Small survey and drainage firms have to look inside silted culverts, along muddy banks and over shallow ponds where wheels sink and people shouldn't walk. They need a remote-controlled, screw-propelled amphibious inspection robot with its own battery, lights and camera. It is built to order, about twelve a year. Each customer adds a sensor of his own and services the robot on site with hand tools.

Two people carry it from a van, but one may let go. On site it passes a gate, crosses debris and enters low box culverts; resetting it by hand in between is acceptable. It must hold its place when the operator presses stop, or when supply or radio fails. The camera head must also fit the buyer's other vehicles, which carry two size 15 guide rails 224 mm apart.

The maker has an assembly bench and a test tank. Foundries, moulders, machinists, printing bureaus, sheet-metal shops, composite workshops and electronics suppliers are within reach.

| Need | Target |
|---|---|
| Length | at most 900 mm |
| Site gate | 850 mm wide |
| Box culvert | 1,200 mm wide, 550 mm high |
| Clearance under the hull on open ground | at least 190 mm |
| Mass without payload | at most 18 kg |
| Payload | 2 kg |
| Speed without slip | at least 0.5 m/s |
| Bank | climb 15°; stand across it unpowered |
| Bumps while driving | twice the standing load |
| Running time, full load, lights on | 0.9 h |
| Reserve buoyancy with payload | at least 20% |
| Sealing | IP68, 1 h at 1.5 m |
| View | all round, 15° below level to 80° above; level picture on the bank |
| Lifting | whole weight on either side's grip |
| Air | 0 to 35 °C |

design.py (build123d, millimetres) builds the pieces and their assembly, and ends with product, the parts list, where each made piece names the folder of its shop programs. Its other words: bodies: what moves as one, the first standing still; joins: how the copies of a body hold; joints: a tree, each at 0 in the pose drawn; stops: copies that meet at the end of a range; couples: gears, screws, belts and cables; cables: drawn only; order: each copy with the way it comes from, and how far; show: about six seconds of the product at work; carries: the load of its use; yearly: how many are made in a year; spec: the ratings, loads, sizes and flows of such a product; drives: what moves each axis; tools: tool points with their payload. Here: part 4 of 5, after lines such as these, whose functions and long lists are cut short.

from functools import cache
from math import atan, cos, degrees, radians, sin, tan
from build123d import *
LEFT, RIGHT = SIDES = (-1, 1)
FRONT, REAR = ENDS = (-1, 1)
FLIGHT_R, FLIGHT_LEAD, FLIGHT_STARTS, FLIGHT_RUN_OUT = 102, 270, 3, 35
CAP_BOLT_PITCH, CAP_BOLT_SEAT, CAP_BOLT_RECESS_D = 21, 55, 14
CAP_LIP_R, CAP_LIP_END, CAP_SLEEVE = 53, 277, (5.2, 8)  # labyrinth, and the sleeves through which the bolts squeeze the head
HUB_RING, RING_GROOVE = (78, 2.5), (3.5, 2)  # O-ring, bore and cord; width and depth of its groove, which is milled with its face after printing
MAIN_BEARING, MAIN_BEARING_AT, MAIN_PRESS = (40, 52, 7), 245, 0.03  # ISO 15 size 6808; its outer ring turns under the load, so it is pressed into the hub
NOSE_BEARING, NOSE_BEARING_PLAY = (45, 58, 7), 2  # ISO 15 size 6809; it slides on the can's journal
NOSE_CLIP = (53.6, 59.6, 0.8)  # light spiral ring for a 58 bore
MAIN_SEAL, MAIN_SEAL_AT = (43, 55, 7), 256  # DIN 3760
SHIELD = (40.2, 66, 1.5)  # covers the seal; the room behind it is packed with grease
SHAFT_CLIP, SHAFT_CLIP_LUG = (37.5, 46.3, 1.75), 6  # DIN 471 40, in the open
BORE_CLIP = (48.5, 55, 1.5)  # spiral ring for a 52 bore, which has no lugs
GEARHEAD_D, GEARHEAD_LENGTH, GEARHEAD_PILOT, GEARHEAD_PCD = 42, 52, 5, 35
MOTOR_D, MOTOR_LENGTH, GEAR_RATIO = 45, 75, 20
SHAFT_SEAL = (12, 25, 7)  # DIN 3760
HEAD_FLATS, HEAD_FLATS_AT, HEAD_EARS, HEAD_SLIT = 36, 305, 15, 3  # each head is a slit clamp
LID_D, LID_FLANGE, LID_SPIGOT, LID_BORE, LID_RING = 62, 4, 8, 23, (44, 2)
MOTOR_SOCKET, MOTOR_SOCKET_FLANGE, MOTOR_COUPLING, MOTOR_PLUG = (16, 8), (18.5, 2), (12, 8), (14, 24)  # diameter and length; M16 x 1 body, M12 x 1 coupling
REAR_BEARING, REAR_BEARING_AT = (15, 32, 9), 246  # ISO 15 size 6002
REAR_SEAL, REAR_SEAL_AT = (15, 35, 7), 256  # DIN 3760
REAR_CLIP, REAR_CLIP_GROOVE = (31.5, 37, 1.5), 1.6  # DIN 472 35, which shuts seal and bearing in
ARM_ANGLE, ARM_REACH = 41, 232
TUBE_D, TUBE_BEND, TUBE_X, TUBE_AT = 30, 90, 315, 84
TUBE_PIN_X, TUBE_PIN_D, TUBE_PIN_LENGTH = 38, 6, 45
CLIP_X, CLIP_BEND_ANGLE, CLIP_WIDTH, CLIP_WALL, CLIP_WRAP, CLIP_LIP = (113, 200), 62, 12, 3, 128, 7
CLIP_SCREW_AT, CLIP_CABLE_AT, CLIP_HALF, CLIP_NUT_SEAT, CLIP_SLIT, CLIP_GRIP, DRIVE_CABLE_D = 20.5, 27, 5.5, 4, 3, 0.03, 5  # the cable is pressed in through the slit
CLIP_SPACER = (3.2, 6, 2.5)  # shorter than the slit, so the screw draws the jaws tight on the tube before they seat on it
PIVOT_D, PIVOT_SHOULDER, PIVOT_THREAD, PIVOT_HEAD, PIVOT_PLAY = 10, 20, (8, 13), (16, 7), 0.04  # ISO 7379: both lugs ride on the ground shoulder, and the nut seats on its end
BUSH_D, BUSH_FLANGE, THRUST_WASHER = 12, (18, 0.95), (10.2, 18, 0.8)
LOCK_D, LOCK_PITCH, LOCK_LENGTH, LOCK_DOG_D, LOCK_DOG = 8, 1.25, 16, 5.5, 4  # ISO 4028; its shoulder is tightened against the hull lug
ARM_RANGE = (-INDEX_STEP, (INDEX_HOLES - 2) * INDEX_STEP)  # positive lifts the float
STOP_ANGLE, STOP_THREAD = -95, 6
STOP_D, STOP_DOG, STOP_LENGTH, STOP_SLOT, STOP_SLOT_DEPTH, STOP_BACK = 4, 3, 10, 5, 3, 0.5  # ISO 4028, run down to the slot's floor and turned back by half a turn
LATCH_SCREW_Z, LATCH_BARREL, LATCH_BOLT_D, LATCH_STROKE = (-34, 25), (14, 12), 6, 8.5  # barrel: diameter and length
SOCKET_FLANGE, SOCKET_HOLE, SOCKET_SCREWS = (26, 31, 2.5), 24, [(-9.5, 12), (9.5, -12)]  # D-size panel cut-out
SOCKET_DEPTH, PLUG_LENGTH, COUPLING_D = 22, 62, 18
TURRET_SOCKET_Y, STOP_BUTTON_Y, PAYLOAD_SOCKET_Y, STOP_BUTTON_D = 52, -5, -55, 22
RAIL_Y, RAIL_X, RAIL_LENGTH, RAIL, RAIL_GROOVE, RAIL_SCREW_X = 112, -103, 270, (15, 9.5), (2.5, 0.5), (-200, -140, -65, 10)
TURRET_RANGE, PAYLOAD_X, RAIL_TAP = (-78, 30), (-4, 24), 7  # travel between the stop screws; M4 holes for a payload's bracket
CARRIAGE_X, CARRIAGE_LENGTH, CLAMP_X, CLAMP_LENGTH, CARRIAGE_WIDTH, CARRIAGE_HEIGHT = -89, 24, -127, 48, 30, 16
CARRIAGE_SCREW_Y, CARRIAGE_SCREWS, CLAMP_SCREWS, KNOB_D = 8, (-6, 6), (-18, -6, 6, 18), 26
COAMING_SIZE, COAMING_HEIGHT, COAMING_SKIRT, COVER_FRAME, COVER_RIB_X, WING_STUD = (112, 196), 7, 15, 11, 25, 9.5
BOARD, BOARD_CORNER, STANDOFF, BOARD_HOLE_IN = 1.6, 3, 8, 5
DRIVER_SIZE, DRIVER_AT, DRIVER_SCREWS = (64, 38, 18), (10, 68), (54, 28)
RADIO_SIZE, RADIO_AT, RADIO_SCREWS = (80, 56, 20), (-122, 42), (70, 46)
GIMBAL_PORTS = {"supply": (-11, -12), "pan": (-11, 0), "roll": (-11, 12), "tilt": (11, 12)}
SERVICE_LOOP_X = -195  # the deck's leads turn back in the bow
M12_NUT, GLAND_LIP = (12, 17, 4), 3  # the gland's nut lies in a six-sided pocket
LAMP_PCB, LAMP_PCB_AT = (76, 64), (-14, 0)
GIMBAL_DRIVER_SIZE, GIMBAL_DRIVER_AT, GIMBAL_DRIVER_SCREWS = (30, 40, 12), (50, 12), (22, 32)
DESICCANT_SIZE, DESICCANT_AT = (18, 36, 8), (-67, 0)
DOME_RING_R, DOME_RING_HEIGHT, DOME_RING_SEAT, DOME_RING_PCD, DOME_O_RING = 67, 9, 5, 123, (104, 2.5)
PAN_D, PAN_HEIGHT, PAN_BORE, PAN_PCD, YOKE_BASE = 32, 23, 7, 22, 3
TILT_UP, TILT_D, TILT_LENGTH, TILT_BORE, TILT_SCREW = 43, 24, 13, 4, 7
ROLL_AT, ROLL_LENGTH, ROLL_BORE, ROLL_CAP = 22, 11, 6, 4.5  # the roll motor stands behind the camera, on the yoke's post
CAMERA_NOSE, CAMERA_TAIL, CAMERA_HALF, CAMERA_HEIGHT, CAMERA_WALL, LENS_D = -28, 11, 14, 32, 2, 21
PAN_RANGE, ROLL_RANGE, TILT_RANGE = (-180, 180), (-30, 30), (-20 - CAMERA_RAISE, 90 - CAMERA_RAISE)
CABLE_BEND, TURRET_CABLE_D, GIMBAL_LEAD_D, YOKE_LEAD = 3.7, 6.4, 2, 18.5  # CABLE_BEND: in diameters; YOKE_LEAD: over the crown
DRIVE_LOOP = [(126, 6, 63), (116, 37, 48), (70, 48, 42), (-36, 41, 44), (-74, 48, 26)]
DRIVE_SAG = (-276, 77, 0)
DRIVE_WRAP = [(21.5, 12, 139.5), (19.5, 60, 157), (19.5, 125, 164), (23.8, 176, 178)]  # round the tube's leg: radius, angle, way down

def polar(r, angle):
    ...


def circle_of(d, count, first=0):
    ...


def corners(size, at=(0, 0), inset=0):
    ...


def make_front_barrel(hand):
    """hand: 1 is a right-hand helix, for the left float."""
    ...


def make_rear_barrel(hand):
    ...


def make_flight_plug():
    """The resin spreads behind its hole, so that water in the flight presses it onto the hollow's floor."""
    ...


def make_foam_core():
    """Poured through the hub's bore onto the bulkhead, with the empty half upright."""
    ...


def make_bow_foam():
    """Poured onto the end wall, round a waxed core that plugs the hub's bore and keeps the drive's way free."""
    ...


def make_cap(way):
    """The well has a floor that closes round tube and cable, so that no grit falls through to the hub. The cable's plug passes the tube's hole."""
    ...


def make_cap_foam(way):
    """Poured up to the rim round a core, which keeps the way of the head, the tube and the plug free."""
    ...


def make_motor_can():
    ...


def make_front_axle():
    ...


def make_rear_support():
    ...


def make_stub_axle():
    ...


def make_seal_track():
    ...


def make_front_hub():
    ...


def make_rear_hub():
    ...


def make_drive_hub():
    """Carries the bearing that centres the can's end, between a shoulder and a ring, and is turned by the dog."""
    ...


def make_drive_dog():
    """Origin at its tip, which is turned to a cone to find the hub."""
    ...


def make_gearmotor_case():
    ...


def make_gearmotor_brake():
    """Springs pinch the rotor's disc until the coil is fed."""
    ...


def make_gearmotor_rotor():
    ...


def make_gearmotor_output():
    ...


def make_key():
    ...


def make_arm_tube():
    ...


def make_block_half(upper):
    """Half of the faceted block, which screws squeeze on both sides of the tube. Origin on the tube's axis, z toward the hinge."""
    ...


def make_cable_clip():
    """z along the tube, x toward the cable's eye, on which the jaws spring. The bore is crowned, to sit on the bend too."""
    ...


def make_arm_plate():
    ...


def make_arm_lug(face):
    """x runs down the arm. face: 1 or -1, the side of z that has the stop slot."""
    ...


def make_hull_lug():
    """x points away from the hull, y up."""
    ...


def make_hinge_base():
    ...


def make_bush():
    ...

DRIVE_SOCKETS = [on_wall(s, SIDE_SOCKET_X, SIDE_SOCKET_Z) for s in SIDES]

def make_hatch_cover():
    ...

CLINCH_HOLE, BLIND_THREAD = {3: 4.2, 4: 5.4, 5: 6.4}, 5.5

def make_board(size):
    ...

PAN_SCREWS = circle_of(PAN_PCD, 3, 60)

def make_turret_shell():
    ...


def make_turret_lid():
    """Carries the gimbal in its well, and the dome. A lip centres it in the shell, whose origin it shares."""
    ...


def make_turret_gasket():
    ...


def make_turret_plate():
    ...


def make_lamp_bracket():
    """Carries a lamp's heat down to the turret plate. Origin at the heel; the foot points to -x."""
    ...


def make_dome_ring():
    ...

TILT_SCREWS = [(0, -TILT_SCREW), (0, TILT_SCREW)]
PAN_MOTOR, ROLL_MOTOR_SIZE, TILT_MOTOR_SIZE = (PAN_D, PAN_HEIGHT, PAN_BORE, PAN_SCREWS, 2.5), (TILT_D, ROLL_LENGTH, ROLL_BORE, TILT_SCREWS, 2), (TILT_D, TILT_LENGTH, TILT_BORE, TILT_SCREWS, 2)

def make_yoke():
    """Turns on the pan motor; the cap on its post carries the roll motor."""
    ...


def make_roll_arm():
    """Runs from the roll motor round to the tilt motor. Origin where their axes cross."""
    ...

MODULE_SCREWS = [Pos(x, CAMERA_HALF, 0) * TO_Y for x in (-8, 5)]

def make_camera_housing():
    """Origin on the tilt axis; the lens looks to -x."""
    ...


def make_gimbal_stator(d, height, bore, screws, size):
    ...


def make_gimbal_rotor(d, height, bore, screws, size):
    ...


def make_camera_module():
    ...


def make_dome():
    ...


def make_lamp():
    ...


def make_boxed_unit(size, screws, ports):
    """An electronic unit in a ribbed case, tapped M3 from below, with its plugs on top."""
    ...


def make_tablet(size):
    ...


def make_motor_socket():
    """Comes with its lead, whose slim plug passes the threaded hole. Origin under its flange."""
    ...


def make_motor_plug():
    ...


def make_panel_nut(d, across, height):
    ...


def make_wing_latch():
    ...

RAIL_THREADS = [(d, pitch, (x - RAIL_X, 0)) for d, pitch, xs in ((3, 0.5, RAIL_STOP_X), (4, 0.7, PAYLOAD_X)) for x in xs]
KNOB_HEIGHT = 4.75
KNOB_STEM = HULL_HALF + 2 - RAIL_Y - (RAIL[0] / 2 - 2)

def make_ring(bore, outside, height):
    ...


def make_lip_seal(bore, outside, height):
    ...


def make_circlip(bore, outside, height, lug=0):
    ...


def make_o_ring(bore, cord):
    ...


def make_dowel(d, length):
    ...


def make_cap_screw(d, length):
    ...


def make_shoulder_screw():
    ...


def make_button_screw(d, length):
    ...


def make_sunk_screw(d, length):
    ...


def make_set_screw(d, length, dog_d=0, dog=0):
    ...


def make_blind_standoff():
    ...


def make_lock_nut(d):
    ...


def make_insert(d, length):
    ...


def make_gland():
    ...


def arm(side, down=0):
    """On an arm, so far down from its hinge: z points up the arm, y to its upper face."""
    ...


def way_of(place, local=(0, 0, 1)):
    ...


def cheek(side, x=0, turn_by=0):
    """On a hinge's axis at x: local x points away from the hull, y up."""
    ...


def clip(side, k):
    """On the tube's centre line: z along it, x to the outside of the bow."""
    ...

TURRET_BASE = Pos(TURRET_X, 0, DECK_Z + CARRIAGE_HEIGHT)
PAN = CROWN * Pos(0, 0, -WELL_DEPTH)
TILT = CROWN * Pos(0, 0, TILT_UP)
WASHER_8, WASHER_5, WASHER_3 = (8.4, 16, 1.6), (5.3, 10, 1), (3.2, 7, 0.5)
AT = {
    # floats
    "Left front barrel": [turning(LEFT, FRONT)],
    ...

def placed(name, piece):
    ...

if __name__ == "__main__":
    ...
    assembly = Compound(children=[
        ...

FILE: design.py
        *placed("Hatch cover", make_hatch_cover()),  # Hatch cover
        *placed("Wing latch", make_wing_latch()),  # Wing latch
        *placed("Turret plate", make_turret_plate()),  # Turret plate
        *placed("Carriage screw", make_button_screw(3, 6)),  # Carriage screw
        *placed("Turret standoff", make_blind_standoff()),  # Turret standoff
        *placed("Lamp board", make_board(LAMP_PCB)),  # Lamp board
        *placed("Lamp board screw", make_cap_screw(3, 6)),  # Lamp board screw
        *placed("Gimbal driver", make_boxed_unit(GIMBAL_DRIVER_SIZE, GIMBAL_DRIVER_SCREWS, GIMBAL_PORTS)),  # Gimbal driver
        *placed("Gimbal driver screw", make_button_screw(3, 6)),  # Gimbal driver screw
        *placed("Turret gasket", make_turret_gasket()),  # Turret gasket
        *placed("Turret shell", make_turret_shell()),  # Turret shell
        *placed("Turret lid", make_turret_lid()),  # Turret lid
        *placed("Lid insert", make_insert(3, 6)),  # Lid insert
        *placed("Lid screw", make_sunk_screw(3, 12)),  # Lid screw
        *placed("Turret screw", make_button_screw(4, 14)),  # Turret screw
        *placed("Turret nut", make_lock_nut(4)),  # Turret nut
        *placed("Lamp", make_lamp()),  # Lamp
        *placed("Lamp bracket", make_lamp_bracket()),  # Lamp bracket
        *placed("Lamp screw", make_button_screw(3, 8)),  # Lamp screw
        *placed("Bracket screw", make_button_screw(3, 6)),  # Bracket screw
        *placed("Gland nut", make_panel_nut(*M12_NUT)),  # Gland nut
        *placed("Turret gland", make_gland()),  # Turret gland
        *placed("Desiccant", make_tablet(DESICCANT_SIZE)),  # Desiccant
        *placed("Ring insert", make_insert(3, 6)),  # Ring insert
        *placed("Dome O-ring", make_o_ring(*DOME_O_RING)),  # Dome O-ring
        *placed("Dome", make_dome()),  # Dome
        *placed("Dome ring", make_dome_ring()),  # Dome ring
        *placed("Ring screw", make_button_screw(3, 10)),  # Ring screw
        *placed("Pan stator", make_gimbal_stator(*PAN_MOTOR)),  # Pan stator
        *placed("Pan stator screw", make_cap_screw(2.5, 6)),  # Pan stator screw
        *placed("Pan rotor", make_gimbal_rotor(*PAN_MOTOR)),  # Pan rotor
        *placed("Yoke", make_yoke()),  # Yoke
        *placed("Yoke screw", make_cap_screw(2.5, 6)),  # Yoke screw
        *placed("Roll stator", make_gimbal_stator(*ROLL_MOTOR_SIZE)),  # Roll stator
        *placed("Roll stator screw", make_cap_screw(2, 6)),  # Roll stator screw
        *placed("Roll rotor", make_gimbal_rotor(*ROLL_MOTOR_SIZE)),  # Roll rotor
        *placed("Roll rotor screw", make_cap_screw(2, 6)),  # Roll rotor screw
        *placed("Roll arm", make_roll_arm()),  # Roll arm
        *placed("Tilt stator", make_gimbal_stator(*TILT_MOTOR_SIZE)),  # Tilt stator
        *placed("Tilt stator screw", make_cap_screw(2, 6)),  # Tilt stator screw
        *placed("Tilt rotor", make_gimbal_rotor(*TILT_MOTOR_SIZE)),  # Tilt rotor
        *placed("Tilt rotor screw", make_cap_screw(2, 6)),  # Tilt rotor screw
        *placed("Camera housing", make_camera_housing()),  # Camera housing
        *placed("Camera module", make_camera_module()),  # Camera module
        *placed("Module screw", make_cap_screw(2, 6)),  # Module screw
        *placed("Hinge base", make_hinge_base()),  # Hinge base
        *placed("Hull lug", make_hull_lug()),  # Hull lug
        *placed("Hull lug screw", make_sunk_screw(4, 16)),  # Hull lug screw
        *placed("Hinge base screw", make_button_screw(5, 20)),  # Hinge base screw
        *placed("Stop pin", make_set_screw(STOP_THREAD, STOP_LENGTH, STOP_D, STOP_DOG)),  # Stop pin
        *placed("Pivot bolt", make_shoulder_screw()),  # Pivot bolt
        *placed("Pivot washer", make_ring(*WASHER_8)),  # Pivot washer
        *placed("Pivot nut", make_lock_nut(PIVOT_THREAD[0])),  # Pivot nut
        *placed("Lock screw", make_set_screw(LOCK_D, LOCK_LENGTH, LOCK_DOG_D, LOCK_DOG)),  # Lock screw
        *placed("Arm lug A", make_arm_lug(1)),  # Arm lug A
        *placed("Arm lug B", make_arm_lug(-1)),  # Arm lug B
        *placed("Pivot bush", make_bush()),  # Pivot bush
        *placed("Thrust washer", make_ring(*THRUST_WASHER)),  # Thrust washer
        *placed("Arm plate", make_arm_plate()),  # Arm plate
        *placed("Arm lug screw", make_sunk_screw(5, 16)),  # Arm lug screw
        *placed("Block screw", make_cap_screw(5, 16)),  # Block screw
        *placed("Block half", make_block_half(False)),  # Block half
        *placed("Upper block half", make_block_half(True)),  # Upper block half
        *placed("Tie insert", make_insert(3, 6)),  # Tie insert
        *placed("Tie washer", make_ring(*WASHER_3)),  # Tie washer
        *placed("Tie screw", make_cap_screw(3, 16)),  # Tie screw
        *placed("Block insert", make_insert(5, 8)),  # Block insert
        *placed("Collar screw", make_cap_screw(4, 20)),  # Collar screw
        *placed("Collar nut", make_lock_nut(4)),  # Collar nut
        *placed("Tube pin", make_dowel(TUBE_PIN_D, TUBE_PIN_LENGTH)),  # Tube pin
        *placed("Arm tube", make_arm_tube()),  # Arm tube
        *placed("Cable clip", make_cable_clip()),  # Cable clip
        *placed("Clip spacer", make_ring(*CLIP_SPACER)),  # Clip spacer
        *placed("Clip screw", make_button_screw(3, 14)),  # Clip screw
        *placed("Clip nut", make_lock_nut(3)),  # Clip nut
        *placed("Cap", make_cap(FRONT)),  # Cap
        *placed("Cap foam", make_cap_foam(FRONT)),  # Cap foam
        *placed("Rear cap", make_cap(REAR)),  # Rear cap
        *placed("Rear cap foam", make_cap_foam(REAR)),  # Rear cap foam
        *placed("Cap sleeve", make_ring(*CAP_SLEEVE, CAP_BOLT_SEAT - HEAD_FLATS / 2)),  # Cap sleeve
        *placed("Cap bolt", make_cap_screw(5, 120)),  # Cap bolt
        *placed("Cap washer", make_ring(*WASHER_5)),  # Cap washer
        *placed("Cap nut", make_lock_nut(5)),  # Cap nut
        *placed("Front axle", make_front_axle()),  # Front axle
        *placed("Axle O-ring", make_o_ring(*LID_RING)),  # Axle O-ring
        *placed("Axle screw", make_cap_screw(3, 10)),  # Axle screw
        *placed("Motor socket", make_motor_socket()),  # Motor socket
        *placed("Motor plug", make_motor_plug()),  # Motor plug
        *placed("Motor can", make_motor_can()),  # Motor can
        *placed("Gearmotor case", make_gearmotor_case()),  # Gearmotor case
        *placed("Gearmotor brake", make_gearmotor_brake()),  # Gearmotor brake
        *placed("Gearmotor rotor", make_gearmotor_rotor()),  # Gearmotor rotor
        *placed("Gearmotor output", make_gearmotor_output()),  # Gearmotor output
        *placed("Gearhead screw", make_button_screw(4, 20)),  # Gearhead screw
        *placed("Shaft seal", make_lip_seal(*SHAFT_SEAL)),  # Shaft seal
        *placed("Shaft key", make_key()),  # Shaft key
        *placed("Drive dog", make_drive_dog()),  # Drive dog
        *placed("Dog screw", make_set_screw(4, 4)),  # Dog screw
        *placed("Main bearing inner ring", make_ring(MAIN_BEARING[0], 44, MAIN_BEARING[2])),  # Main bearing inner ring
        *placed("Main bearing outer ring", make_ring(44.1, *MAIN_BEARING[1:])),  # Main bearing outer ring
        *placed("Nose bearing inner ring", make_ring(NOSE_BEARING[0], 49.5, NOSE_BEARING[2])),  # Nose bearing inner ring
        *placed("Nose bearing outer ring", make_ring(49.6, *NOSE_BEARING[1:])),  # Nose bearing outer ring
        *placed("Nose circlip", make_circlip(*NOSE_CLIP)),  # Nose circlip
        *placed("Seal track", make_seal_track()),  # Seal track
        *placed("Seal shield", make_ring(*SHIELD)),  # Seal shield
        *placed("Shaft circlip", make_circlip(*SHAFT_CLIP, SHAFT_CLIP_LUG)),  # Shaft circlip
        *placed("Bore circlip", make_circlip(*BORE_CLIP)),  # Bore circlip
        *placed("Main seal", make_lip_seal(*MAIN_SEAL)),  # Main seal
        *placed("Front hub", make_front_hub()),  # Front hub
        *placed("Front hub screw", make_cap_screw(4, 12)),  # Front hub screw
        *placed("Hub O-ring", make_o_ring(*HUB_RING)),  # Hub O-ring
        *placed("Hub insert", make_insert(4, 8)),  # Hub insert
        *placed("Rear support", make_rear_support()),  # Rear support
        *placed("Stub axle", make_stub_axle()),  # Stub axle
        *placed("Rear bearing inner ring", make_ring(REAR_BEARING[0], 20.4, REAR_BEARING[2])),  # Rear bearing inner ring
        *placed("Rear bearing outer ring", make_ring(20.5, *REAR_BEARING[1:])),  # Rear bearing outer ring
        *placed("Rear seal", make_lip_seal(*REAR_SEAL)),  # Rear seal
        *placed("Rear circlip", make_circlip(*REAR_CLIP)),  # Rear circlip
        *placed("Rear hub", make_rear_hub()),  # Rear hub
        *placed("Rear hub screw", make_cap_screw(4, 10)),  # Rear hub screw
        *placed("Drive hub", make_drive_hub()),  # Drive hub
        *placed("Drive hub screw", make_button_screw(4, 20)),  # Drive hub screw
        *placed("Bulkhead insert", make_insert(4, 8)),  # Bulkhead insert
        *placed("Flight plug", make_flight_plug()),  # Flight plug
        *placed("Foam core", make_foam_core()),  # Foam core
        *placed("Bow foam", make_bow_foam()),  # Bow foam
        *placed("Left front barrel", make_front_barrel(1)),  # Left front barrel
        *placed("Left rear barrel", make_rear_barrel(1)),  # Left rear barrel
        *placed("Right front barrel", make_front_barrel(-1)),  # Right front barrel
        *placed("Right rear barrel", make_rear_barrel(-1)),  # Right rear barrel
    ])


# ---------------------------------------------------------------- the product

def every(*names):
    return [f"{name}-{k + 1}" for name in names for k in range(len(AT[name]))]


def half(side, *names):
    """The copies on one side, of pieces that both sides have."""
    return [copy for name in names for copy in (every(name)[:len(AT[name]) // 2] if side == LEFT else every(name)[len(AT[name]) // 2:])]


def place_of(copy):
    name, _, number = copy.rpartition("-")
    return AT[name][int(number) - 1]


def listed(vector):
    return [round(v, 4) for v in vector]


def put(copies, travel, local=(0, 0, 1)):
    """Steps that bring copies in along their own z (or another of their directions); those that come one way go together."""
    ways = {}
    for copy in [copies] if isinstance(copies, str) else copies:
        ways.setdefault(tuple(v + 0.0 for v in listed(way_of(place_of(copy), local))), []).append(copy)
    return [{"put": some, "from": list(way), "travel": travel} for way, some in ways.items()]


def start(*copies):
    return [{"put": list(copies)}]


def built(name, steps, way, travel):
    """A group that is built aside and then brought in."""
    return [{"group": name, "steps": steps}, {"put": [f"@{name}"], "from": listed(way), "travel": travel}]


def each(first, second, kind):
    """Joins for copies that pair off in their order; the shorter list's copies take several."""
    return [[copy, second[k * len(second) // len(first)], kind] for k, copy in enumerate(first)]


BACK, UP, DOWN, BOW, STERN = (0, 0, -1), (0, 0, 1), (0, 0, -1), (-1, 0, 0), (1, 0, 0)
NAME = {LEFT: "left", RIGHT: "right"}
barrels = lambda s: [f"{NAME[s].title()} {end} barrel-1" for end in ("front", "rear")]
one = lambda s, name: half(s, name)[0]


def poured(copies):
    return [{"put": copies, "in_place": "poured"}]


def float_steps(s):
    n, of = NAME[s], lambda *names: half(s, *names)
    front, rear = barrels(s)
    hub = start(*of("Front hub")) + put(of("Main bearing inner ring", "Main bearing outer ring"), 25) + put(of("Bore circlip"), 15)
    axle = start(*of("Front axle")) + put(of("Motor socket"), 15) + put(of("Axle O-ring"), 10, BACK)  # the socket's lead is plugged to the motor before the axle goes on
    drive = (start(*of("Motor can")) + put(of("Gearmotor case", "Gearmotor brake", "Gearmotor rotor", "Gearmotor output"), 190) + put(of("Gearhead screw"), 45) + put(of("Shaft seal"), 35)
             + put(of("Shaft key"), 8) + put(of("Drive dog"), 28, BACK) + put(of("Dog screw"), 8)
             + built(f"{n} axle", axle, BOW, 25) + put(of("Axle screw"), 15) + built(f"{n} front hub", hub, BOW, 110)
             + put(of("Seal track"), 100) + put(of("Main seal"), 95) + put(of("Seal shield"), 85) + put(of("Shaft circlip"), 85))
    drive_hub = start(*of("Drive hub")) + put(of("Nose bearing inner ring", "Nose bearing outer ring"), 15) + put(of("Nose circlip"), 8)
    plugs = of("Flight plug")
    stern = (start(rear) + poured(plugs[FLIGHT_STARTS:]) + poured(of("Foam core")) + put(of("Bulkhead insert"), 110)
             + built(f"{n} drive hub", drive_hub, BOW, 110) + put(of("Drive hub screw"), 115))
    rear_hub = start(*of("Rear hub")) + put(of("Rear bearing inner ring", "Rear bearing outer ring"), 40) + put(of("Rear seal"), 28) + put(of("Rear circlip"), 20)
    support = start(*of("Rear support")) + put(of("Stub axle"), 30, BACK)
    plate = (start(*of("Arm plate")) + put(of("Arm lug A", "Arm lug B"), 10, (-1, 0, 0)) + put(of("Arm lug screw"), 20) + put(of("Pivot bush"), 12))
    upper = start(*of("Upper block half")) + put(of("Tie insert"), 10)
    return (start(front) + poured(plugs[:FLIGHT_STARTS]) + poured(of("Bow foam")) + built(f"{n} stern", stern, STERN, 25)
            + put(of("Hub insert"), 35) + put(of("Hub O-ring"), 30) + built(f"{n} drive", drive, BOW, 390) + put(of("Front hub screw"), 40)
            + built(f"{n} rear hub", rear_hub, STERN, 60) + put(of("Rear hub screw"), 40) + built(f"{n} support", support, STERN, 50) + put(of("Motor plug"), 12)
            + [step for way, cap, foam in zip(ENDS, of("Cap", "Rear cap"), of("Cap foam", "Rear cap foam")) for step in built(f"{cap} with foam", start(cap) + poured([foam]), (way, 0, 0), 75)]
            + put(of("Arm tube"), 130) + put(of("Cap sleeve"), 60) + put(of("Cap washer"), 20) + put(of("Cap bolt"), 145) + put(of("Cap nut"), 20)
            + put(of("Tube pin"), 45) + built(f"{n} upper block", upper, way_of(arm(s), (0, 1, 0)), 30) + put(of("Block half"), 30, (0, 1, 0))
            + put(of("Tie washer"), 20) + put(of("Tie screw"), 35) + put(of("Collar screw"), 25) + put(of("Collar nut"), 10) + put(of("Block insert"), 12)
            + built(f"{n} arm plate", plate, way_of(arm(s)), 15) + put(of("Block screw"), 20)
            + put(of("Cable clip"), 32, (1, 0, 0)) + put(of("Clip spacer"), 10, (0, 1, 0)) + put(of("Clip screw"), 20) + put(of("Clip nut"), 10))


def side_steps(s):
    of = lambda *names: half(s, *names)
    base = start(*of("Hinge base")) + put(of("Hull lug"), 10, (1, 0, 0)) + put(of("Hull lug screw"), 20)
    return built(f"{NAME[s]} hinge base", base, (0, s, 0), 20) + put(of("Hinge base screw"), 25)


def arm_steps(s):
    of = lambda *names: half(s, *names)
    return (built(f"{NAME[s]} float", float_steps(s), (0, s, 0), 90) + put(of("Thrust washer"), 6) + put(of("Pivot bolt"), 35) + put(of("Pivot washer"), 15) + put(of("Pivot nut"), 16)
            + put(of("Stop pin"), 18) + put(of("Lock screw"), 20))


ALL_SOCKETS = every("Socket", "Charge socket", "Turret socket", "Payload socket")


def socket_steps(*numbers):
    pick = lambda name, per=1: [every(name)[per * (k - 1) + j] for k in numbers for j in range(per)]
    return put([ALL_SOCKETS[k - 1] for k in numbers], 30) + put(pick("Socket plate"), 25, BACK) + put(pick("Socket screw", 2), 15)


tray_steps = (start("Tray-1") + put(every("Tray standoff"), 12, BACK) + put(every("Motor driver", "Radio"), 10) + put(every("Unit screw"), 10)
              + put(every("Power board", "Control board"), 10) + put(every("Board screw"), 10))
deck_steps = (start("Deck-1") + put(every("Deck frame"), 10) + put(every("Draw screw"), 20) + put(every("Keeper"), 20, (0, -1, 0))
              + put(every("Coaming"), 20) + put(every("Coaming insert"), 10) + put(every("Rail"), 10) + put(every("Rail screw"), 25)
              + put(every("Deck beam"), 15) + put(every("Rail washer"), 15) + put(every("Rail nut"), 15)
              + put(every("Antenna bulkhead", "Stop button"), 36) + put(every("Bulkhead nut", "Button nut"), 32) + socket_steps(4, 5))
camera_steps = (start("Camera housing-1") + put(every("Tilt stator", "Tilt rotor"), 10, BACK) + put(every("Tilt rotor screw"), 35) + put(every("Camera module"), 45, (1, 0, 0)) + put(every("Module screw"), 10))
head_steps = (start("Roll arm-1") + put(every("Roll stator", "Roll rotor"), 10, BACK) + put(every("Roll rotor screw"), 10) + built("camera", camera_steps, (0, 1, 0), 50) + put(every("Tilt stator screw"), 10))
plate_steps = (start("Turret plate-1") + put(every("Turret standoff"), 12, BACK) + put(every("Lamp board", "Gimbal driver", "Desiccant"), 10) + put(every("Lamp board screw", "Gimbal driver screw"), 10))
lid_steps = (start("Turret lid-1") + put(every("Ring insert"), 12) + put(every("Pan stator", "Pan rotor"), 20) + put(every("Pan stator screw"), 12)
             + put(every("Yoke"), 10) + put(every("Yoke screw"), 10) + built("camera head", head_steps, UP, 40) + put(every("Roll stator screw"), 10))
turret_steps = (start("Turret shell-1") + put(every("Lid insert"), 12) + put(every("Gland nut"), 18) + put(every("Turret gland"), 12)
                + [{"put": [copy], "path": [listed(way_of(place_of(copy), BACK) * 12), [0, 0, -70]]} for copy in every("Lamp")]
                + put(every("Lamp bracket"), 70, BACK) + put(every("Lamp screw"), 12) + put(every("Turret gasket"), 10, BACK)
                + built("turret plate", plate_steps, DOWN, 30) + put(every("Bracket screw", "Turret screw"), 15) + put(every("Turret nut"), 10)
                + built("turret lid", lid_steps, UP, 25) + put(every("Lid screw"), 15) + put(every("Dome O-ring"), 65) + put(every("Dome"), 65) + put(every("Dome ring"), 90) + put(every("Ring screw"), 15))
members = [{"group": f"member {k + 1}", "steps": start(every("Cross member")[k]) + put(half(way, "Member nut", "Shelf nut"), 6)} for k, way in enumerate(ENDS)]
order = (start("Hull front-1")
         + [step for s in SIDES for step in ({"group": f"{NAME[s]} backing", "steps": start(*half(s, "Backing plate")) + put(half(s, "Backing nut"), 6)},
                                             {"put": [f"@{NAME[s]} backing"], "path": [[0, 0, 4], [110, 0, 0]]})]
         + [members[0], {"put": ["@member 1"], "path": [[0, 0, 65], [120, 0, 0]]}, members[1], {"put": ["@member 2"], "from": list(STERN), "travel": 40}]
         + put("Hull rear-1", 110, STERN) + put(every("Post insert", "Deck insert"), 12) + put(every("Leak probe"), 10)
         + side_steps(LEFT) + side_steps(RIGHT)
         + put(every("Handle washer", "Handle strip"), 25) + put(every("Handle"), 10) + put(every("Handle screw"), 35)
         + put(every("Corner latch", "Latch button"), 20) + put(every("Latch screw"), 30) + put(every("Vent"), 15) + put(every("Vent nut"), 12) + socket_steps(1, 2, 3)
         + put(every("Battery cradle"), 150) + put(every("Cradle screw"), 15) + built("tray", tray_steps, UP, 110) + put(every("Tray screw"), 12)
         + put(every("Deck gasket"), 10) + [{"group": "deck", "steps": deck_steps}]
         + [{"put": ["@deck"], "from": list(UP), "travel": 90, "aside": {copy: listed(way_of(place_of(copy)) * LATCH_STROKE) for copy in every("Latch button")}}] + put(every("Deck screw"), 15)
         + [{"put": every(name), "from": list(BOW), "travel": 175} for name in ("Carriage", "Rail clamp")] + put(every("Clamp knob", "Rail stop"), 15)
         + built("turret", turret_steps, UP, 20) + put(every("Carriage screw"), 10)
         + arm_steps(LEFT) + arm_steps(RIGHT)
         + put(every("Open cap"), 10) + put(every("Plug", "Turret plug", "Dust cap", "Antenna"), 22)
         + put(every("Battery"), 160) + [{"put": every("Battery strap"), "in_place": "tied"}] + put(every("Hatch gasket"), 10) + put(every("Hatch cover"), 25) + put(every("Wing latch"), 12))

BLACK, BRIGHT = "#1c1c20 paint", "aluminium"


def made(folder, material, finish, **more):
    return {"folder": folder, "material": material, "finish": finish, **more}


def unit(name, finish, material, grams, *threads, **more):
    return {"bought": name, "finish": finish, "material": material, "grams": grams, **({"threads": list(threads)} if threads else {}), **more}


def thread(male, d, pitch, start, end):
    return {"male": male, "d": d, "pitch": pitch, "from": list(start), "to": list(end)}


def on_axis(male, d, pitch, z0, z1, at=(0, 0)):
    return thread(male, d, pitch, (*at, z0), (*at, z1))


def stock(name, finish="stainless steel"):
    return {"bought": name, "finish": finish, "material": "stainless steel 316"}


GEARMOTOR = "sealed outer-rotor brushless motor 24 V 150 W 3400 rpm, Km 0.1, with Hall sensors, thermistor, power-off spring brake 0.32 N m and two-stage precision planetary gearbox 20:1, 94%"
PAN_UNIT = "geared hollow-shaft gimbal servo motor 32 mm 12 V 0.08 N m with magnetic encoder"
ROLL_UNIT = "flat geared hollow-shaft gimbal servo motor 24 mm 12 V 0.04 N m with magnetic encoder"
TILT_UNIT = "geared hollow-shaft gimbal servo motor 24 mm 12 V 0.05 N m with magnetic encoder"
LATCH_UNIT = "sealed push-push plunger latch with 6 mm bolt"
BEARING_6808, BEARING_6809, BEARING_6002 = (f"stainless ball bearing {size}" for size in ("6808-2RS C3 40 x 52 x 7", "6809-2RS C3 45 x 58 x 7", "6002-2RS 15 x 32 x 9"))
HARD_STAINLESS = "stainless steel 420"
AL, SHEET_AL = "aluminium 6061-T6", "aluminium 5052-H32"

pieces = {
    "Hull front": made("hull_front", "PA12", BLACK),
    "Hull rear": made("hull_rear", "PA12", BLACK),
    "Deck": made("deck", "ASA", "#1c1c20 plastic"),
    "Deck frame": made("deck_frame", SHEET_AL, BRIGHT),
    "Keeper": made("keeper", SHEET_AL, BRIGHT),
    "Deck gasket": made("deck_gasket", "foam", "black rubber"),  # the three gaskets are closed-cell silicone sponge
    "Coaming": made("coaming", "PA12", BLACK),
    "Hatch gasket": made("hatch_gasket", "foam", "black rubber"),
    "Hatch cover": made("hatch_cover", "PA12", BLACK),
    "Handle": made("handle", AL, BLACK),
    "Handle strip": made("handle_strip", SHEET_AL, BRIGHT),
    "Backing plate": made("backing_plate", SHEET_AL, BRIGHT),
    "Cross member": made("cross_member", SHEET_AL, BRIGHT),
    "Deck beam": made("deck_beam", SHEET_AL, BRIGHT),
    "Tray": made("tray", SHEET_AL, BRIGHT),
    "Battery cradle": made("battery_cradle", "PA12", "grey plastic"),
    "Power board": made("power_board", "FR4", "green plastic"),
    "Control board": made("control_board", "FR4", "green plastic"),
    "Lamp board": made("lamp_board", "FR4", "green plastic"),
    "Turret plate": made("turret_plate", SHEET_AL, BLACK),
    "Turret gasket": made("turret_gasket", "foam", "black rubber"),
    "Turret shell": made("turret_shell", "PA12", BLACK),
    "Turret lid": made("turret_lid", "PA12", BLACK),
    "Lamp bracket": made("lamp_bracket", SHEET_AL, BRIGHT),
    "Dome ring": made("dome_ring", "PA12", BLACK),
    "Yoke": made("yoke", "PA12", BLACK),
    "Roll arm": made("roll_arm", "PA12", BLACK),
    "Camera housing": made("camera_housing", "PA12", BLACK),
    "Hinge base": made("hinge_base", AL, BRIGHT),
    "Hull lug": made("hull_lug", AL, BRIGHT),
    "Arm lug A": made("arm_lug_a", AL, BRIGHT),
    "Arm lug B": made("arm_lug_b", AL, BRIGHT),
    "Arm plate": made("arm_plate", AL, BRIGHT),
    "Block half": made("block_half", "PA12", BLACK),
    "Upper block half": made("upper_block_half", "PA12", BLACK),
    "Arm tube": made("arm_tube", "stainless steel 316", "chrome"),  # polished, not plated
    "Cable clip": made("cable_clip", "PA12", BLACK),
    "Cap": made("cap", "PA12", BLACK),
    "Rear cap": made("rear_cap", "PA12", BLACK),
    "Front axle": made("front_axle", AL, BRIGHT),
    "Motor can": made("motor_can", AL, "dark grey aluminium"),
    "Front hub": made("front_hub", AL, BRIGHT),
    "Seal track": made("seal_track", HARD_STAINLESS, "stainless steel"),
    "Seal shield": made("seal_shield", SHEET_AL, BRIGHT),
    "Drive dog": made("drive_dog", "stainless steel 316", "stainless steel"),
    "Drive hub": made("drive_hub", AL, "dark grey aluminium"),
    "Rear support": made("rear_support", AL, BRIGHT),
    "Stub axle": made("stub_axle", HARD_STAINLESS, "stainless steel"),
    "Rear hub": made("rear_hub", AL, BRIGHT),
    **{f"{side} {end} barrel": made(f"{side.lower()}_{end}_barrel", "PA12", BLACK) for side in ("Left", "Right") for end in ("front", "rear")},

    "Gearmotor case": unit(GEARMOTOR, "dark grey paint", "steel", 540, *[on_axis(False, 4, 0.7, 0, 10, at) for at in circle_of(GEARHEAD_PCD, 4, 45)]),
    "Gearmotor brake": unit(GEARMOTOR, "steel", "steel", 72),
    "Gearmotor rotor": unit(GEARMOTOR, "steel", "steel", 118),
    "Gearmotor output": unit(GEARMOTOR, "steel", "steel", 130),
    **{name: unit("two-part polyurethane resin for rigid closed-cell buoyancy foam, 32 kg/m3", "#e0cf8a plastic", "polyurethane resin", grams)
       for name, grams in (("Foam core", 68), ("Bow foam", 68), ("Cap foam", 32), ("Rear cap foam", 32))},
    "Flight plug": unit("filled two-part epoxy resin", "grey plastic", "epoxy resin", 0.2),
    "Cap sleeve": unit("anodised aluminium spacer 8 x 5.2 x 37", BRIGHT, "aluminium", 2.9),
    "Clip spacer": unit("nylon spacer 6 x 3.2 x 2.5", "black plastic", "PA6", 0.1),
    "Shaft key": unit("parallel key DIN 6885 A 4 x 4 x 20", "steel", "stainless steel 316", 2.4),
    **{f"{name} bearing {ring} ring": unit(bearing, "steel", HARD_STAINLESS, grams)
       for name, bearing, rings in (("Main", BEARING_6808, (13, 20)), ("Nose", BEARING_6809, (16, 24)), ("Rear", BEARING_6002, (10, 21))) for ring, grams in zip(("inner", "outer"), rings)},
    "Main seal": unit("double lip shaft seal 43 x 55 x 7", "#5a3a2a rubber", "rubber FKM", 10),
    "Rear seal": unit("double lip shaft seal 15 x 35 x 7", "#5a3a2a rubber", "rubber FKM", 8),
    "Shaft seal": unit("lip shaft seal 12 x 25 x 7", "#5a3a2a rubber", "rubber FKM", 4),
    "Shaft circlip": unit("circlip DIN 471 40 x 1.75", "steel", "stainless spring steel 301", 6, flexible=True),
    "Bore circlip": unit("spiral retaining ring without lugs, for a 52 bore, 1.5 thick", "steel", "stainless spring steel 301", 6, flexible=True),
    "Nose circlip": unit("light spiral retaining ring without lugs, for a 58 bore, 0.8 thick", "steel", "stainless spring steel 301", 3.3, flexible=True),
    "Rear circlip": unit("circlip DIN 472 35 x 1.5", "steel", "stainless spring steel 301", 3.5, flexible=True),
    "Lock screw": unit("dog-point set screw ISO 4028 M8 x 16 A4-80 with locking patch", "stainless steel", "stainless steel 316", 4, on_axis(True, LOCK_D, LOCK_PITCH, 0, LOCK_DOG - LOCK_LENGTH)),
    "Stop pin": unit("dog-point set screw ISO 4028 M6 x 10 A4-80 with locking patch", "stainless steel", "stainless steel 316", 1.4, on_axis(True, STOP_THREAD, 1, 0, STOP_DOG - STOP_LENGTH)),
    "Turret standoff": unit("blind clinch standoff M3 x 8, closed end", "stainless steel", "stainless steel 316", 0.6, on_axis(False, 3, 0.5, STANDOFF, STANDOFF - BLIND_THREAD)),
    "Pivot bolt": unit("socket shoulder screw ISO 7379 10 x 20, M8, A4", "stainless steel", "stainless steel 316", 27, on_axis(True, PIVOT_THREAD[0], 1.25, -PIVOT_SHOULDER, -PIVOT_SHOULDER - PIVOT_THREAD[1])),
    "Pivot bush": unit("flanged polymer plain bush 10 x 12", "#d9d2a8 plastic", "acetal (POM)", 1),
    "Thrust washer": unit("polymer thrust washer 10 x 18 x 0.8", "#d9d2a8 plastic", "acetal (POM)", 0.2),
    "Hub O-ring": {"bought": "ORING 78x2.5"},
    "Axle O-ring": {"bought": "ORING 44x2"},
    "Dome O-ring": {"bought": "ORING 104x2.5"},
    "Motor socket": unit("flush panel socket IP68 with O-ring and plugged lead, keyed, 3 poles 12 A + 8 poles, M16 x 1", "nickel", "brass", 12,
                         on_axis(True, MOTOR_SOCKET[0], 1, 0, -MOTOR_SOCKET[1]), on_axis(False, MOTOR_COUPLING[0], 1, MOTOR_SOCKET_FLANGE[1], MOTOR_SOCKET_FLANGE[1] - MOTOR_COUPLING[1])),
    "Motor plug": unit("moulded cable plug IP68, keyed, 3 poles 12 A + 8 poles, M12 x 1 coupling", "#1c1c20 plastic", "PA6-GF30", 11, on_axis(True, MOTOR_COUPLING[0], 1, 0, 0.5 - MOTOR_COUPLING[1])),
    "Turret gland": {"bought": "GLAND M12", "finish": "#1c1c20 plastic"},
    "Desiccant": unit("self-adhesive silica gel cartridge", "white plastic", "polycarbonate", 5),
    # The four corner latches hold the deck down by its keepers
    "Corner latch": unit(LATCH_UNIT, "#1c1c20 plastic", "PA6-GF30", 28, *[on_axis(False, 4, 0.7, 0, 7, (0, z)) for z in LATCH_SCREW_Z]),
    "Latch button": unit(LATCH_UNIT, "nickel", "stainless steel 316", 12),
    **{name: unit(f"countersunk socket screw M3 x {length} A4, black, with locking patch and O-ring under its head", "blackened steel", "stainless steel 316", grams, on_axis(True, 3, 0.5, -1.86, -length))
       for name, length, grams in (("Draw screw", 16, 1), ("Deck screw", 10, 0.7))},
    "Vent": unit("membrane vent M12 x 1.5 IP68", "black plastic", "PA6", 3, on_axis(True, 12, 1.5, 0, -10)),
    **{name: unit("lock nut M12 x 1.5", "black plastic", "PA6", 1, on_axis(False, 12, 1.5, 0, M12_NUT[2])) for name in ("Vent nut", "Gland nut")},
    **{name: unit(f"D-size panel socket IP68, keyed, {poles}, screw coupling", "nickel", "zinc", 24, on_axis(False, COUPLING_D, 1, 5, -10))
       for name, poles in (("Socket", "3 + 8 poles 16 A"), ("Charge socket", "2 poles 10 A"), ("Turret socket", "8 poles 5 A"), ("Payload socket", "4 poles 5 A"))},
    "Socket plate": unit("D-size fixing plate, tapped M3", "black plastic", "PA6-GF30", 3, *[on_axis(False, 3, 0.5, 3, 0, at) for at in SOCKET_SCREWS]),
    **{name: unit(f"cable plug IP68, keyed, {poles}, screw coupling", "#1c1c20 plastic", "PA6-GF30", 30, on_axis(True, COUPLING_D, 1, 5, -9))
       for name, poles in (("Plug", "3 + 8 poles 16 A"), ("Turret plug", "8 poles 5 A"))},
    "Dust cap": unit("sealing cap for a D-size socket", "#1c1c20 plastic", "TPE", 5, on_axis(True, COUPLING_D, 1, 5, -2)),
    "Open cap": unit("tethered sealing cap with adhesive anchor", "black rubber", "rubber EPDM", 4),
    "Leak probe": unit("water leak probe 3.3 V", "blue plastic", "ABS", 3),
    "Motor driver": unit("brushless motor driver 12 to 30 V 15 A with Hall inputs, CAN, dynamic brake and holding-brake output", "#3050a0 paint", "aluminium", 65, *[on_axis(False, 3, 0.5, 0, 6, at) for at in corners(DRIVER_SCREWS)]),
    "Radio": unit("radio control and video link 2.4 GHz 12 V 6 W", "dark grey paint", "aluminium", 95, *[on_axis(False, 3, 0.5, 0, 6, at) for at in corners(RADIO_SCREWS)]),
    "Gimbal driver": unit("three-axis gimbal motor controller 12 V 0.8 A", "dark grey paint", "aluminium", 20, *[on_axis(False, 3, 0.5, 0, 6, at) for at in corners(GIMBAL_DRIVER_SCREWS)]),
    "Battery": unit("lithium-ion battery pack 6S5P 21.6 V 17.5 Ah 378 Wh with protection board, thermistor and grip", "#2a62b8 plastic", "PVC", 1500),
    "Battery strap": unit("hook-and-loop strap 20 x 300", "red fabric", "fabric", 5, flexible=True),
    "Rail": unit("aluminium guide rail size 15 x 270, drilled and tapped to order", BRIGHT, "aluminium", 87, *[on_axis(False, d, pitch, RAIL[1], RAIL[1] - RAIL_TAP, at) for d, pitch, at in RAIL_THREADS]),
    "Carriage": unit("plain-bearing carriage size 15", "#85858c paint", "aluminium", 18),
    "Rail clamp": unit("clamping carriage size 15", BRIGHT, "aluminium", 40),
    "Clamp knob": unit("knurled thumb screw M4, knob 26", "#1c1c20 plastic", "stainless steel 316", 10, on_axis(True, 4, 0.7, -13, -KNOB_STEM)),
    "Antenna bulkhead": unit("sealed SMA bulkhead feed-through with flange", "nickel", "brass", 10, on_axis(True, 6.35, 0.7, 3, 10), on_axis(True, 6.35, 0.7, 0, -11)),
    "Bulkhead nut": unit("SMA panel nut 1/4-36", "nickel", "brass", 0.5, on_axis(False, 6.35, 0.7, 0, 2.5)),
    "Antenna": unit("jointed rod antenna 2.4 GHz 5 dBi, SMA", "#1c1c20 plastic", "TPE", 26, on_axis(False, 6.35, 0.7, 0, 8)),
    "Stop button": unit("latching stop push button switch 22 mm IP68, 24 V 10 A", "stainless steel", "stainless steel 316", 30, on_axis(True, STOP_BUTTON_D, 1, 0, -16)),
    "Button nut": unit("panel nut M22 x 1", "nickel", "brass", 4, on_axis(False, STOP_BUTTON_D, 1, 0, 3)),
    "Wing latch": unit("flat wing latch with M4 stud", "#26262a plastic", "PA6-GF30", 6, on_axis(True, 4, 0.7, 0, -WING_STUD)),
    "Lamp": unit("potted COB LED lamp 38 x 38 with current regulator, 18 to 30 V 3 W", "#f2ee3a plastic", "aluminium", 8),
    "Dome": unit("clear acrylic camera dome 105 with flange", "clear", "acrylic", 66),
    "Pan stator": unit(PAN_UNIT, "#1c1c20 paint", "aluminium", 30, *[on_axis(False, 2.5, 0.45, 0, 5, at) for at in PAN_SCREWS]),
    "Pan rotor": unit(PAN_UNIT, "#1c1c20 paint", "aluminium", 20, *[on_axis(False, 2.5, 0.45, PAN_HEIGHT, PAN_HEIGHT - 4.5, at) for at in PAN_SCREWS]),
    "Roll stator": unit(ROLL_UNIT, "#1c1c20 paint", "aluminium", 10, *[on_axis(False, 2, 0.4, 0, 5, at) for at in TILT_SCREWS]),
    "Roll rotor": unit(ROLL_UNIT, "#1c1c20 paint", "aluminium", 7, *[on_axis(False, 2, 0.4, ROLL_LENGTH, ROLL_LENGTH - 4.5, at) for at in TILT_SCREWS]),
    "Tilt stator": unit(TILT_UNIT, "#1c1c20 paint", "aluminium", 12, *[on_axis(False, 2, 0.4, 0, 5, at) for at in TILT_SCREWS]),
    "Tilt rotor": unit(TILT_UNIT, "#1c1c20 paint", "aluminium", 8, *[on_axis(False, 2, 0.4, TILT_LENGTH, TILT_LENGTH - 4.5, at) for at in TILT_SCREWS]),
    "Camera module": unit("full HD camera module with wide lens, 12 V 2 W", "#3a3c40 plastic", "aluminium", 22,
                          *[thread(False, 2, 0.4, (at * Pos(0, 0, -CAMERA_WALL)).position, (at * Pos(0, 0, -CAMERA_WALL - 5)).position) for at in MODULE_SCREWS]),
    "Handle washer": unit("wide washer DIN 440 R 5.5 x 18 x 2", "stainless steel", "stainless steel 316", 3.6),
    # Screws without a lock nut are set with a sealing threadlocker
    **{name: {"bought": size} for size, names in {
        "INSERT M3x6": ("Tie insert", "Lid insert", "Ring insert", "Deck insert"), "INSERT M4x6": ("Post insert", "Coaming insert"), "INSERT M4x8": ("Hub insert", "Bulkhead insert"), "INSERT M5x8": ("Block insert",),
    }.items() for name in names},
    **{name: stock(size) for size, names in {
        "CLINCH M5": ("Backing nut", "Member nut"), "CLINCH M4": ("Shelf nut",), "STANDOFF M3x8": ("Tray standoff",),
        "ISO4762 M2x6": ("Roll stator screw", "Roll rotor screw", "Tilt stator screw", "Tilt rotor screw", "Module screw"), "ISO4762 M2.5x6": ("Pan stator screw", "Yoke screw"),
        "ISO4762 M3x6": ("Board screw", "Lamp board screw", "Rail stop"), "ISO4762 M3x10": ("Axle screw",), "ISO4762 M3x16": ("Tie screw",), "ISO4762 M3x20": ("Rail screw",),
        "ISO4762 M4x10": ("Cradle screw", "Rear hub screw"), "ISO4762 M4x12": ("Front hub screw",), "ISO4762 M4x20": ("Collar screw",),
        "ISO4762 M5x16": ("Handle screw", "Block screw"), "ISO4762 M5x120": ("Cap bolt",),
        "ISO7380 M3x6": ("Unit screw", "Carriage screw", "Gimbal driver screw", "Bracket screw"), "ISO7380 M3x8": ("Lamp screw",), "ISO7380 M3x10": ("Ring screw",),
        "ISO7380 M3x14": ("Clip screw",), "ISO7380 M4x8": ("Latch screw", "Tray screw"), "ISO7380 M4x14": ("Turret screw",), "ISO7380 M5x20": ("Hinge base screw",),
        "ISO10642 M3x10": ("Socket screw",), "ISO10642 M3x12": ("Lid screw",), "ISO10642 M4x16": ("Hull lug screw",), "ISO10642 M5x16": ("Arm lug screw",),
        "ISO7380 M4x20": ("Gearhead screw", "Drive hub screw"), "ISO4026 M4x4": ("Dog screw",), "ISO2338 6x45": ("Tube pin",),
        "ISO10511 M3": ("Rail nut", "Clip nut"), "ISO10511 M4": ("Turret nut", "Collar nut"), "ISO7040 M5": ("Cap nut",), "ISO7040 M8": ("Pivot nut",),
        "ISO7089 M3": ("Rail washer", "Tie washer"), "ISO7089 M5": ("Cap washer",), "ISO7089 M8": ("Pivot washer",),
    }.items() for name in names},
}
pieces["Carriage"]["threads"] = [on_axis(False, 3, 0.5, CARRIAGE_HEIGHT, CARRIAGE_HEIGHT - 5.5, (x, CARRIAGE_SCREW_Y)) for x in CARRIAGE_SCREWS]
pieces["Rail clamp"]["threads"] = [on_axis(False, 3, 0.5, CARRIAGE_HEIGHT, CARRIAGE_HEIGHT - 5.5, (x, CARRIAGE_SCREW_Y)) for x in CLAMP_SCREWS]
pieces["Rail clamp"]["threads"].append(thread(False, 4, 0.7, (0, CARRIAGE_WIDTH / 2, KNOB_HEIGHT), (0, RAIL[0] / 2 - 2, KNOB_HEIGHT)))

ON_SCREW = ("Flight plug", "Foam core", "Bow foam", "Hub insert", "Bulkhead insert", "Drive hub", "Drive hub screw", "Nose bearing outer ring", "Nose circlip", "Hub O-ring", "Front hub", "Front hub screw", "Main seal",
            "Main bearing outer ring", "Bore circlip", "Rear hub", "Rear hub screw", "Rear seal", "Rear circlip", "Rear bearing outer ring", "Gearmotor output", "Shaft key", "Drive dog", "Dog screw")
ON_ARM = ("Gearmotor case", "Gearmotor brake", "Motor can", "Gearhead screw", "Shaft seal", "Nose bearing inner ring", "Main bearing inner ring", "Seal track", "Seal shield", "Shaft circlip", "Front axle",
          "Axle O-ring", "Axle screw", "Motor socket", "Motor plug", "Rear support", "Stub axle", "Rear bearing inner ring", "Cap", "Cap foam", "Rear cap", "Rear cap foam", "Cap sleeve", "Cap bolt", "Cap washer",
          "Cap nut", "Arm tube", "Tube pin", "Block half", "Upper block half", "Tie insert", "Tie washer", "Tie screw", "Block insert", "Collar screw", "Collar nut", "Arm plate", "Block screw",
          "Arm lug screw", "Arm lug A", "Arm lug B", "Pivot bush", "Thrust washer", "Cable clip", "Clip spacer", "Clip screw", "Clip nut")
ON_TURRET = ("Turret plate", "Carriage", "Rail clamp", "Carriage screw", "Turret standoff", "Lamp board", "Lamp board screw", "Gimbal driver", "Gimbal driver screw", "Turret gasket", "Turret shell",
             "Turret screw", "Turret nut", "Lamp", "Lamp bracket", "Lamp screw", "Bracket screw", "Gland nut", "Turret gland", "Desiccant", "Ring insert", "Dome O-ring", "Dome", "Dome ring",
             "Ring screw", "Turret lid", "Lid insert", "Lid screw", "Pan stator", "Pan stator screw")
KNOBS, KNOB_SLACK, KNOB_OFF = [f"{NAME[s]} knob" for s in SIDES], 360, 15 * 360
locks = lambda s: [f"{NAME[s]} {end} lock" for end in ("front", "rear")]
LOCKS = locks(LEFT) + locks(RIGHT)
LOCK_OUT, LOCK_OFF = 4 * 360, 10 * 360  # a lock screw leaves its index hole, and its thread

hull_at = lambda copy: "Hull front-1" if place_of(copy).position.X < 0 else "Hull rear-1"
bodies, joints, stops, couples, drives = {"hull": ["Hull front-1"]}, [], [], [], []
joins = [
    ["Hull front-1", "Hull rear-1", "glue"], ["Coaming-1", "Deck-1", "glue"], ["Deck frame-1", "Deck-1", "glue"], ["Leak probe-1", "Hull front-1", "glue"], ["Open cap-1", "Deck-1", "glue"],
    ["Battery strap-1", "Battery-1", "tie"], ["Battery strap-1", "Battery cradle-1", "tie"],
    *[[copy, hull_at(copy), "press"] for copy in every("Post insert", "Deck insert")],
    *each(every("Coaming insert"), ["Coaming-1"], "press"), *each(every("Lid insert"), ["Turret shell-1"], "press"), *each(every("Ring insert"), ["Turret lid-1"], "press"),
    *each(every("Backing nut"), every("Backing plate"), "press"), *each(every("Member nut"), every("Cross member"), "press"), *each(every("Shelf nut"), every("Cross member"), "press"),
    *each(every("Tray standoff"), ["Tray-1"], "press"), *each(every("Turret standoff"), ["Turret plate-1"], "press"),
    ["Desiccant-1", "Turret plate-1", "glue"],
    *[[copy, hull_at(copy), "glue"] for copy in (*every("Corner latch", "Vent"), *every("Handle washer")[:4], *ALL_SOCKETS[:3])],
    *[[copy, shell, "glue"] for copy in every("Hinge base", "Backing plate") for shell in every("Hull front", "Hull rear")],
    *each(every("Rail", "Antenna bulkhead", "Stop button") + ALL_SOCKETS[3:], ["Deck-1"], "glue"), *each(every("Lamp", "Lamp screw", "Turret lid"), ["Turret shell-1"], "glue"),
    *each(every("Hinge base screw"), every("Hinge base"), "glue"), *each(every("Handle washer")[:4], every("Handle"), "glue"), *each(every("Rail screw"), every("Rail"), "glue"),
    *each(every("Socket screw"), ALL_SOCKETS, "glue"),
    *each(every("Bracket screw", "Gimbal driver screw"), ["Turret plate-1"], "glue"), *each(every("Gearhead screw"), every("Motor can"), "glue"),
]
for s in SIDES:
    n, float_axis = NAME[s], listed(arm(s, ARM_REACH).position)
    lugs = half(s, "Arm lug A", "Arm lug B")[::-s]  # front, rear
    bodies[f"{n} arm"] = half(s, *ON_ARM)
    bodies[f"{n} screw"] = barrels(s) + half(s, *ON_SCREW)
    bodies[f"{n} rotor"] = half(s, "Gearmotor rotor")
    joints += [
        {"name": f"{n} arm", "type": "hinge", "on": "hull", "moves": f"{n} arm", "at": listed(cheek(s).position), "axis": [s, 0, 0], "range": list(ARM_RANGE),
         "after": {lock: LOCK_OUT for lock in locks(s)}, "holds_by": [one(s, "Lock screw"), one(s, "Hull lug")], "lifted": True},
        {"name": f"{n} screw", "type": "hinge", "on": f"{n} arm", "moves": f"{n} screw", "at": float_axis, "axis": [1, 0, 0]},
        {"name": f"{n} rotor", "type": "hinge", "on": f"{n} arm", "moves": f"{n} rotor", "at": float_axis, "axis": [1, 0, 0]},
    ]
    for lock, screw in zip(locks(s), half(s, "Lock screw")):
        bodies[lock] = [screw]
        joints.append({"name": lock, "type": "screw", "on": f"{n} arm", "moves": lock, "at": listed(place_of(screw).position), "axis": listed(way_of(place_of(screw))),
                       "pitch": LOCK_PITCH, "range": [0, LOCK_OFF], "comes_out": True})
    stops += [{"joint": f"{n} arm", "at": end, "between": [lugs[0], one(s, "Stop pin")]} for end in ARM_RANGE]
    couples.append({"follows": f"{n} rotor", "drive": f"{n} screw", "ratio": GEAR_RATIO, "between": [one(s, "Gearmotor rotor"), one(s, "Gearmotor output")], "unit": True})
    # Level ground asks 5.8 N m with the payload, and a 15 degree bank 6.8. On 21.6 V the motor turns 3000 rpm: 0.37 N m x 20 x 0.94 = 7 N m at 150 rpm; the driver limits the peak.
    # That loses 14 W in the winding, 4 in the iron, 7 in the gears and 2 in the brake's coil. Fins, stirred air and barrel shed 0.5 W/K on dry land, so the can settles 54 K over the air
    # Without supply the brake's springs hold 0.32 N m x 20 = 6.4 N m at the screw; standing across that bank asks 2.4
    drives.append({"joint": f"{n} screw", "by": half(s, "Gearmotor case", "Gearmotor rotor"), "rated": 7, "peak": 12, "speed": 900, "brake": True})
    joins += [
        [*barrels(s), "glue"], *each(half(s, "Hub insert"), barrels(s), "press"), *each(half(s, "Bulkhead insert"), barrels(s)[1:], "press"),
        *each(half(s, "Main seal", "Main bearing outer ring"), half(s, "Front hub"), "press"), [one(s, "Bore circlip"), one(s, "Front hub"), "snap"],
        *each(half(s, "Seal track", "Main bearing inner ring"), half(s, "Front axle"), "press"), [one(s, "Shaft circlip"), one(s, "Front axle"), "snap"],
        [one(s, "Shaft seal"), one(s, "Motor can"), "press"], [one(s, "Nose bearing outer ring"), one(s, "Drive hub"), "press"], [one(s, "Nose circlip"), one(s, "Drive hub"), "snap"],
        *each(half(s, "Flight plug"), barrels(s), "glue"),
        *each(half(s, "Rear seal", "Rear bearing outer ring"), half(s, "Rear hub"), "press"), [one(s, "Rear circlip"), one(s, "Rear hub"), "snap"], [one(s, "Stub axle"), one(s, "Rear support"), "press"],
        *each(half(s, "Cap foam", "Rear cap foam", "Bow foam", "Foam core"), half(s, "Cap", "Rear cap") + barrels(s), "glue"),  # the foam sticks where it rises
        *each(half(s, "Front axle", "Rear support"), half(s, "Arm tube"), "clamp"),  # fitted with barrier paste, against corrosion
        *each(half(s, "Pivot bush"), lugs, "press"),
        *each(half(s, "Cable clip"), half(s, "Arm tube"), "clamp"), *each(half(s, "Cable clip"), half(s, "Arm tube"), "snap"),  # drawn shut by its screw, once snapped on
        *[[copy, half(s, "Block half", "Upper block half")[k % 2], "press"] for k, copy in enumerate(half(s, "Block insert"))],
        *each(half(s, "Tie insert"), half(s, "Upper block half"), "press"),
    ]
bodies["turret"] = every(*ON_TURRET)
joints.append({"name": "turret", "type": "slide", "on": "hull", "moves": "turret", "at": listed(TURRET_BASE.position), "axis": [1, 0, 0], "range": list(TURRET_RANGE),
               "after": {knob: KNOB_SLACK for knob in KNOBS}, "holds_by": ["Clamp knob-1", "Rail-1"]})
stops += [{"joint": "turret", "at": end, "between": [carriage, stop]} for end, carriage, stop in zip(TURRET_RANGE, ("Rail clamp-1", "Carriage-1"), every("Rail stop"))]
for knob, copy in zip(KNOBS, every("Clamp knob")):
    bodies[knob] = [copy]
    joints.append({"name": knob, "type": "screw", "on": "turret", "moves": knob, "at": listed(place_of(copy).position), "axis": listed(way_of(place_of(copy))),
                   "pitch": 0.7, "range": [0, KNOB_OFF], "comes_out": True})
for k, (button, latch) in enumerate(zip(every("Latch button"), every("Corner latch")), 1):
    bodies[f"latch {k}"] = [button]
    joints.append({"name": f"latch {k}", "type": "slide", "on": "hull", "moves": f"latch {k}", "at": listed(place_of(button).position), "axis": listed(way_of(place_of(button))),
                   "range": [0, LATCH_STROKE], "holds_by": [button, latch]})
bodies["pan"] = every("Pan rotor", "Yoke", "Yoke screw", "Roll stator", "Roll stator screw")
bodies["roll"] = every("Roll rotor", "Roll rotor screw", "Roll arm", "Tilt stator", "Tilt stator screw")
bodies["tilt"] = every("Tilt rotor", "Tilt rotor screw", "Camera housing", "Camera module", "Module screw")
joints += [
    {"name": "pan", "type": "hinge", "on": "turret", "moves": "pan", "at": listed(PAN.position), "axis": [0, 0, 1], "range": list(PAN_RANGE)},
    {"name": "camera roll", "type": "hinge", "on": "pan", "moves": "roll", "at": listed(TILT.position), "axis": [1, 0, 0], "range": list(ROLL_RANGE)},
    {"name": "tilt", "type": "hinge", "on": "roll", "moves": "tilt", "at": listed(TILT.position), "axis": [0, 1, 0], "range": list(TILT_RANGE)},
]
drives += [
    {"joint": "pan", "by": every("Pan stator", "Pan rotor"), "rated": 0.08, "peak": 0.12, "speed": 60},
    {"joint": "camera roll", "by": every("Roll stator", "Roll rotor"), "rated": 0.04, "peak": 0.06, "speed": 90},  # by the control board's inertial sensor
    {"joint": "tilt", "by": every("Tilt stator", "Tilt rotor"), "rated": 0.05, "peak": 0.08, "speed": 60},
]


def cable(d, finish, *runs):
    """Runs are a body and its points, each with the cable's direction there."""
    return {"d": d, "finish": finish, "through": [[body, listed(at), listed(way)] for body, points in runs for at, way in points]}


def bent(d, *corners):
    """Straight between the corners, and round each of them at a radius that a cable of diameter d bears."""
    points = [Vector(corner) for corner in corners]
    ways = [(b - a).normalized() for a, b in zip(points, points[1:])]
    run = [(points[0], ways[0])]
    for point, a, b in zip(points[1:], ways, ways[1:]):
        r, half_turn = CABLE_BEND * d, radians(a.get_angle(b)) / 2
        back, inward = r * tan(half_turn), r / cos(half_turn) - r
        run += [(point - a * back, a), (point + (b - a).normalized() * inward, (a + b).normalized()), (point + b * back, b)]
    return run + [(points[-1], ways[-1])]


def draped(first, between, last, count):
    """A free length from one guide to the next, each a point and a direction."""
    curve = Edge.make_spline([Vector(point) for point in (first[0], *between, last[0])], [first[1], last[1]], scale=False)
    return [(curve @ (k / count), curve % (k / count)) for k in range(1, count)]


def guide(place, z, way=1):
    return (place * Pos(0, 0, z)).position, way_of(place) * way


def port(name, ports, key, height, copy=0, aside=0):
    x, y = ports[key]
    return (AT[name][copy] * Pos(x, y + aside, height)).position


def level(point, z):
    return Vector(point.X, point.Y, z)


def lead(d, *corners, finish="black rubber", on="hull"):
    return cable(d, finish, (on, bent(d, *corners)))


def arch(d, start, z, end, finish="black rubber", on="hull"):
    """Up from one plug to that height, across, and on to the other plug."""
    return lead(d, start, level(start, z), level(end, z), end, finish=finish, on=on)


def service_loop(d, start, z, turn_at, end, finish="black rubber"):
    """A lead to the deck that runs to the bow and back, so that the deck can stand beside the hull while it is plugged."""
    return lead(d, start, level(start, z), *[(SERVICE_LOOP_X, y, z) for y in turn_at], level(end, z), end, finish=finish)


def drive_cable(s):
    on_arm = lambda x, down, up: (arm(s, down) * Pos(0, up, 0)).position + Vector(x, 0, 0)
    plug, mouth = guide(DRIVE_SOCKETS[s == RIGHT], PLUG_LENGTH), guide(place_of(one(s, "Motor plug")), MOTOR_PLUG[1], -1)
    eyes = []
    for k in range(len(CLIP_X) + 1):
        eye = clip(s, k) * Pos(CLIP_CABLE_AT, 0, 0)
        onward = 1 if way_of(eye).X < 0 else -1
        eyes += [guide(eye, way * onward * CLIP_WIDTH / 2, onward) for way in ENDS]
    loop = draped(plug, [on_arm(*point) for point in DRIVE_LOOP], eyes[0], 20)
    round_tube = [on_arm(-TUBE_X - polar(r, angle)[0], down, -polar(r, angle)[1]) for r, angle, down in DRIVE_WRAP]
    on = eyes[:4] + draped(eyes[3], [on_arm(*DRIVE_SAG)], eyes[4], 4) + eyes[4:] + draped(eyes[5], round_tube, mouth, 12) + [mouth]
    return cable(DRIVE_CABLE_D, "#9a9ca6 rubber", ("hull", [plug]), (f"{NAME[s]} arm", loop + on))
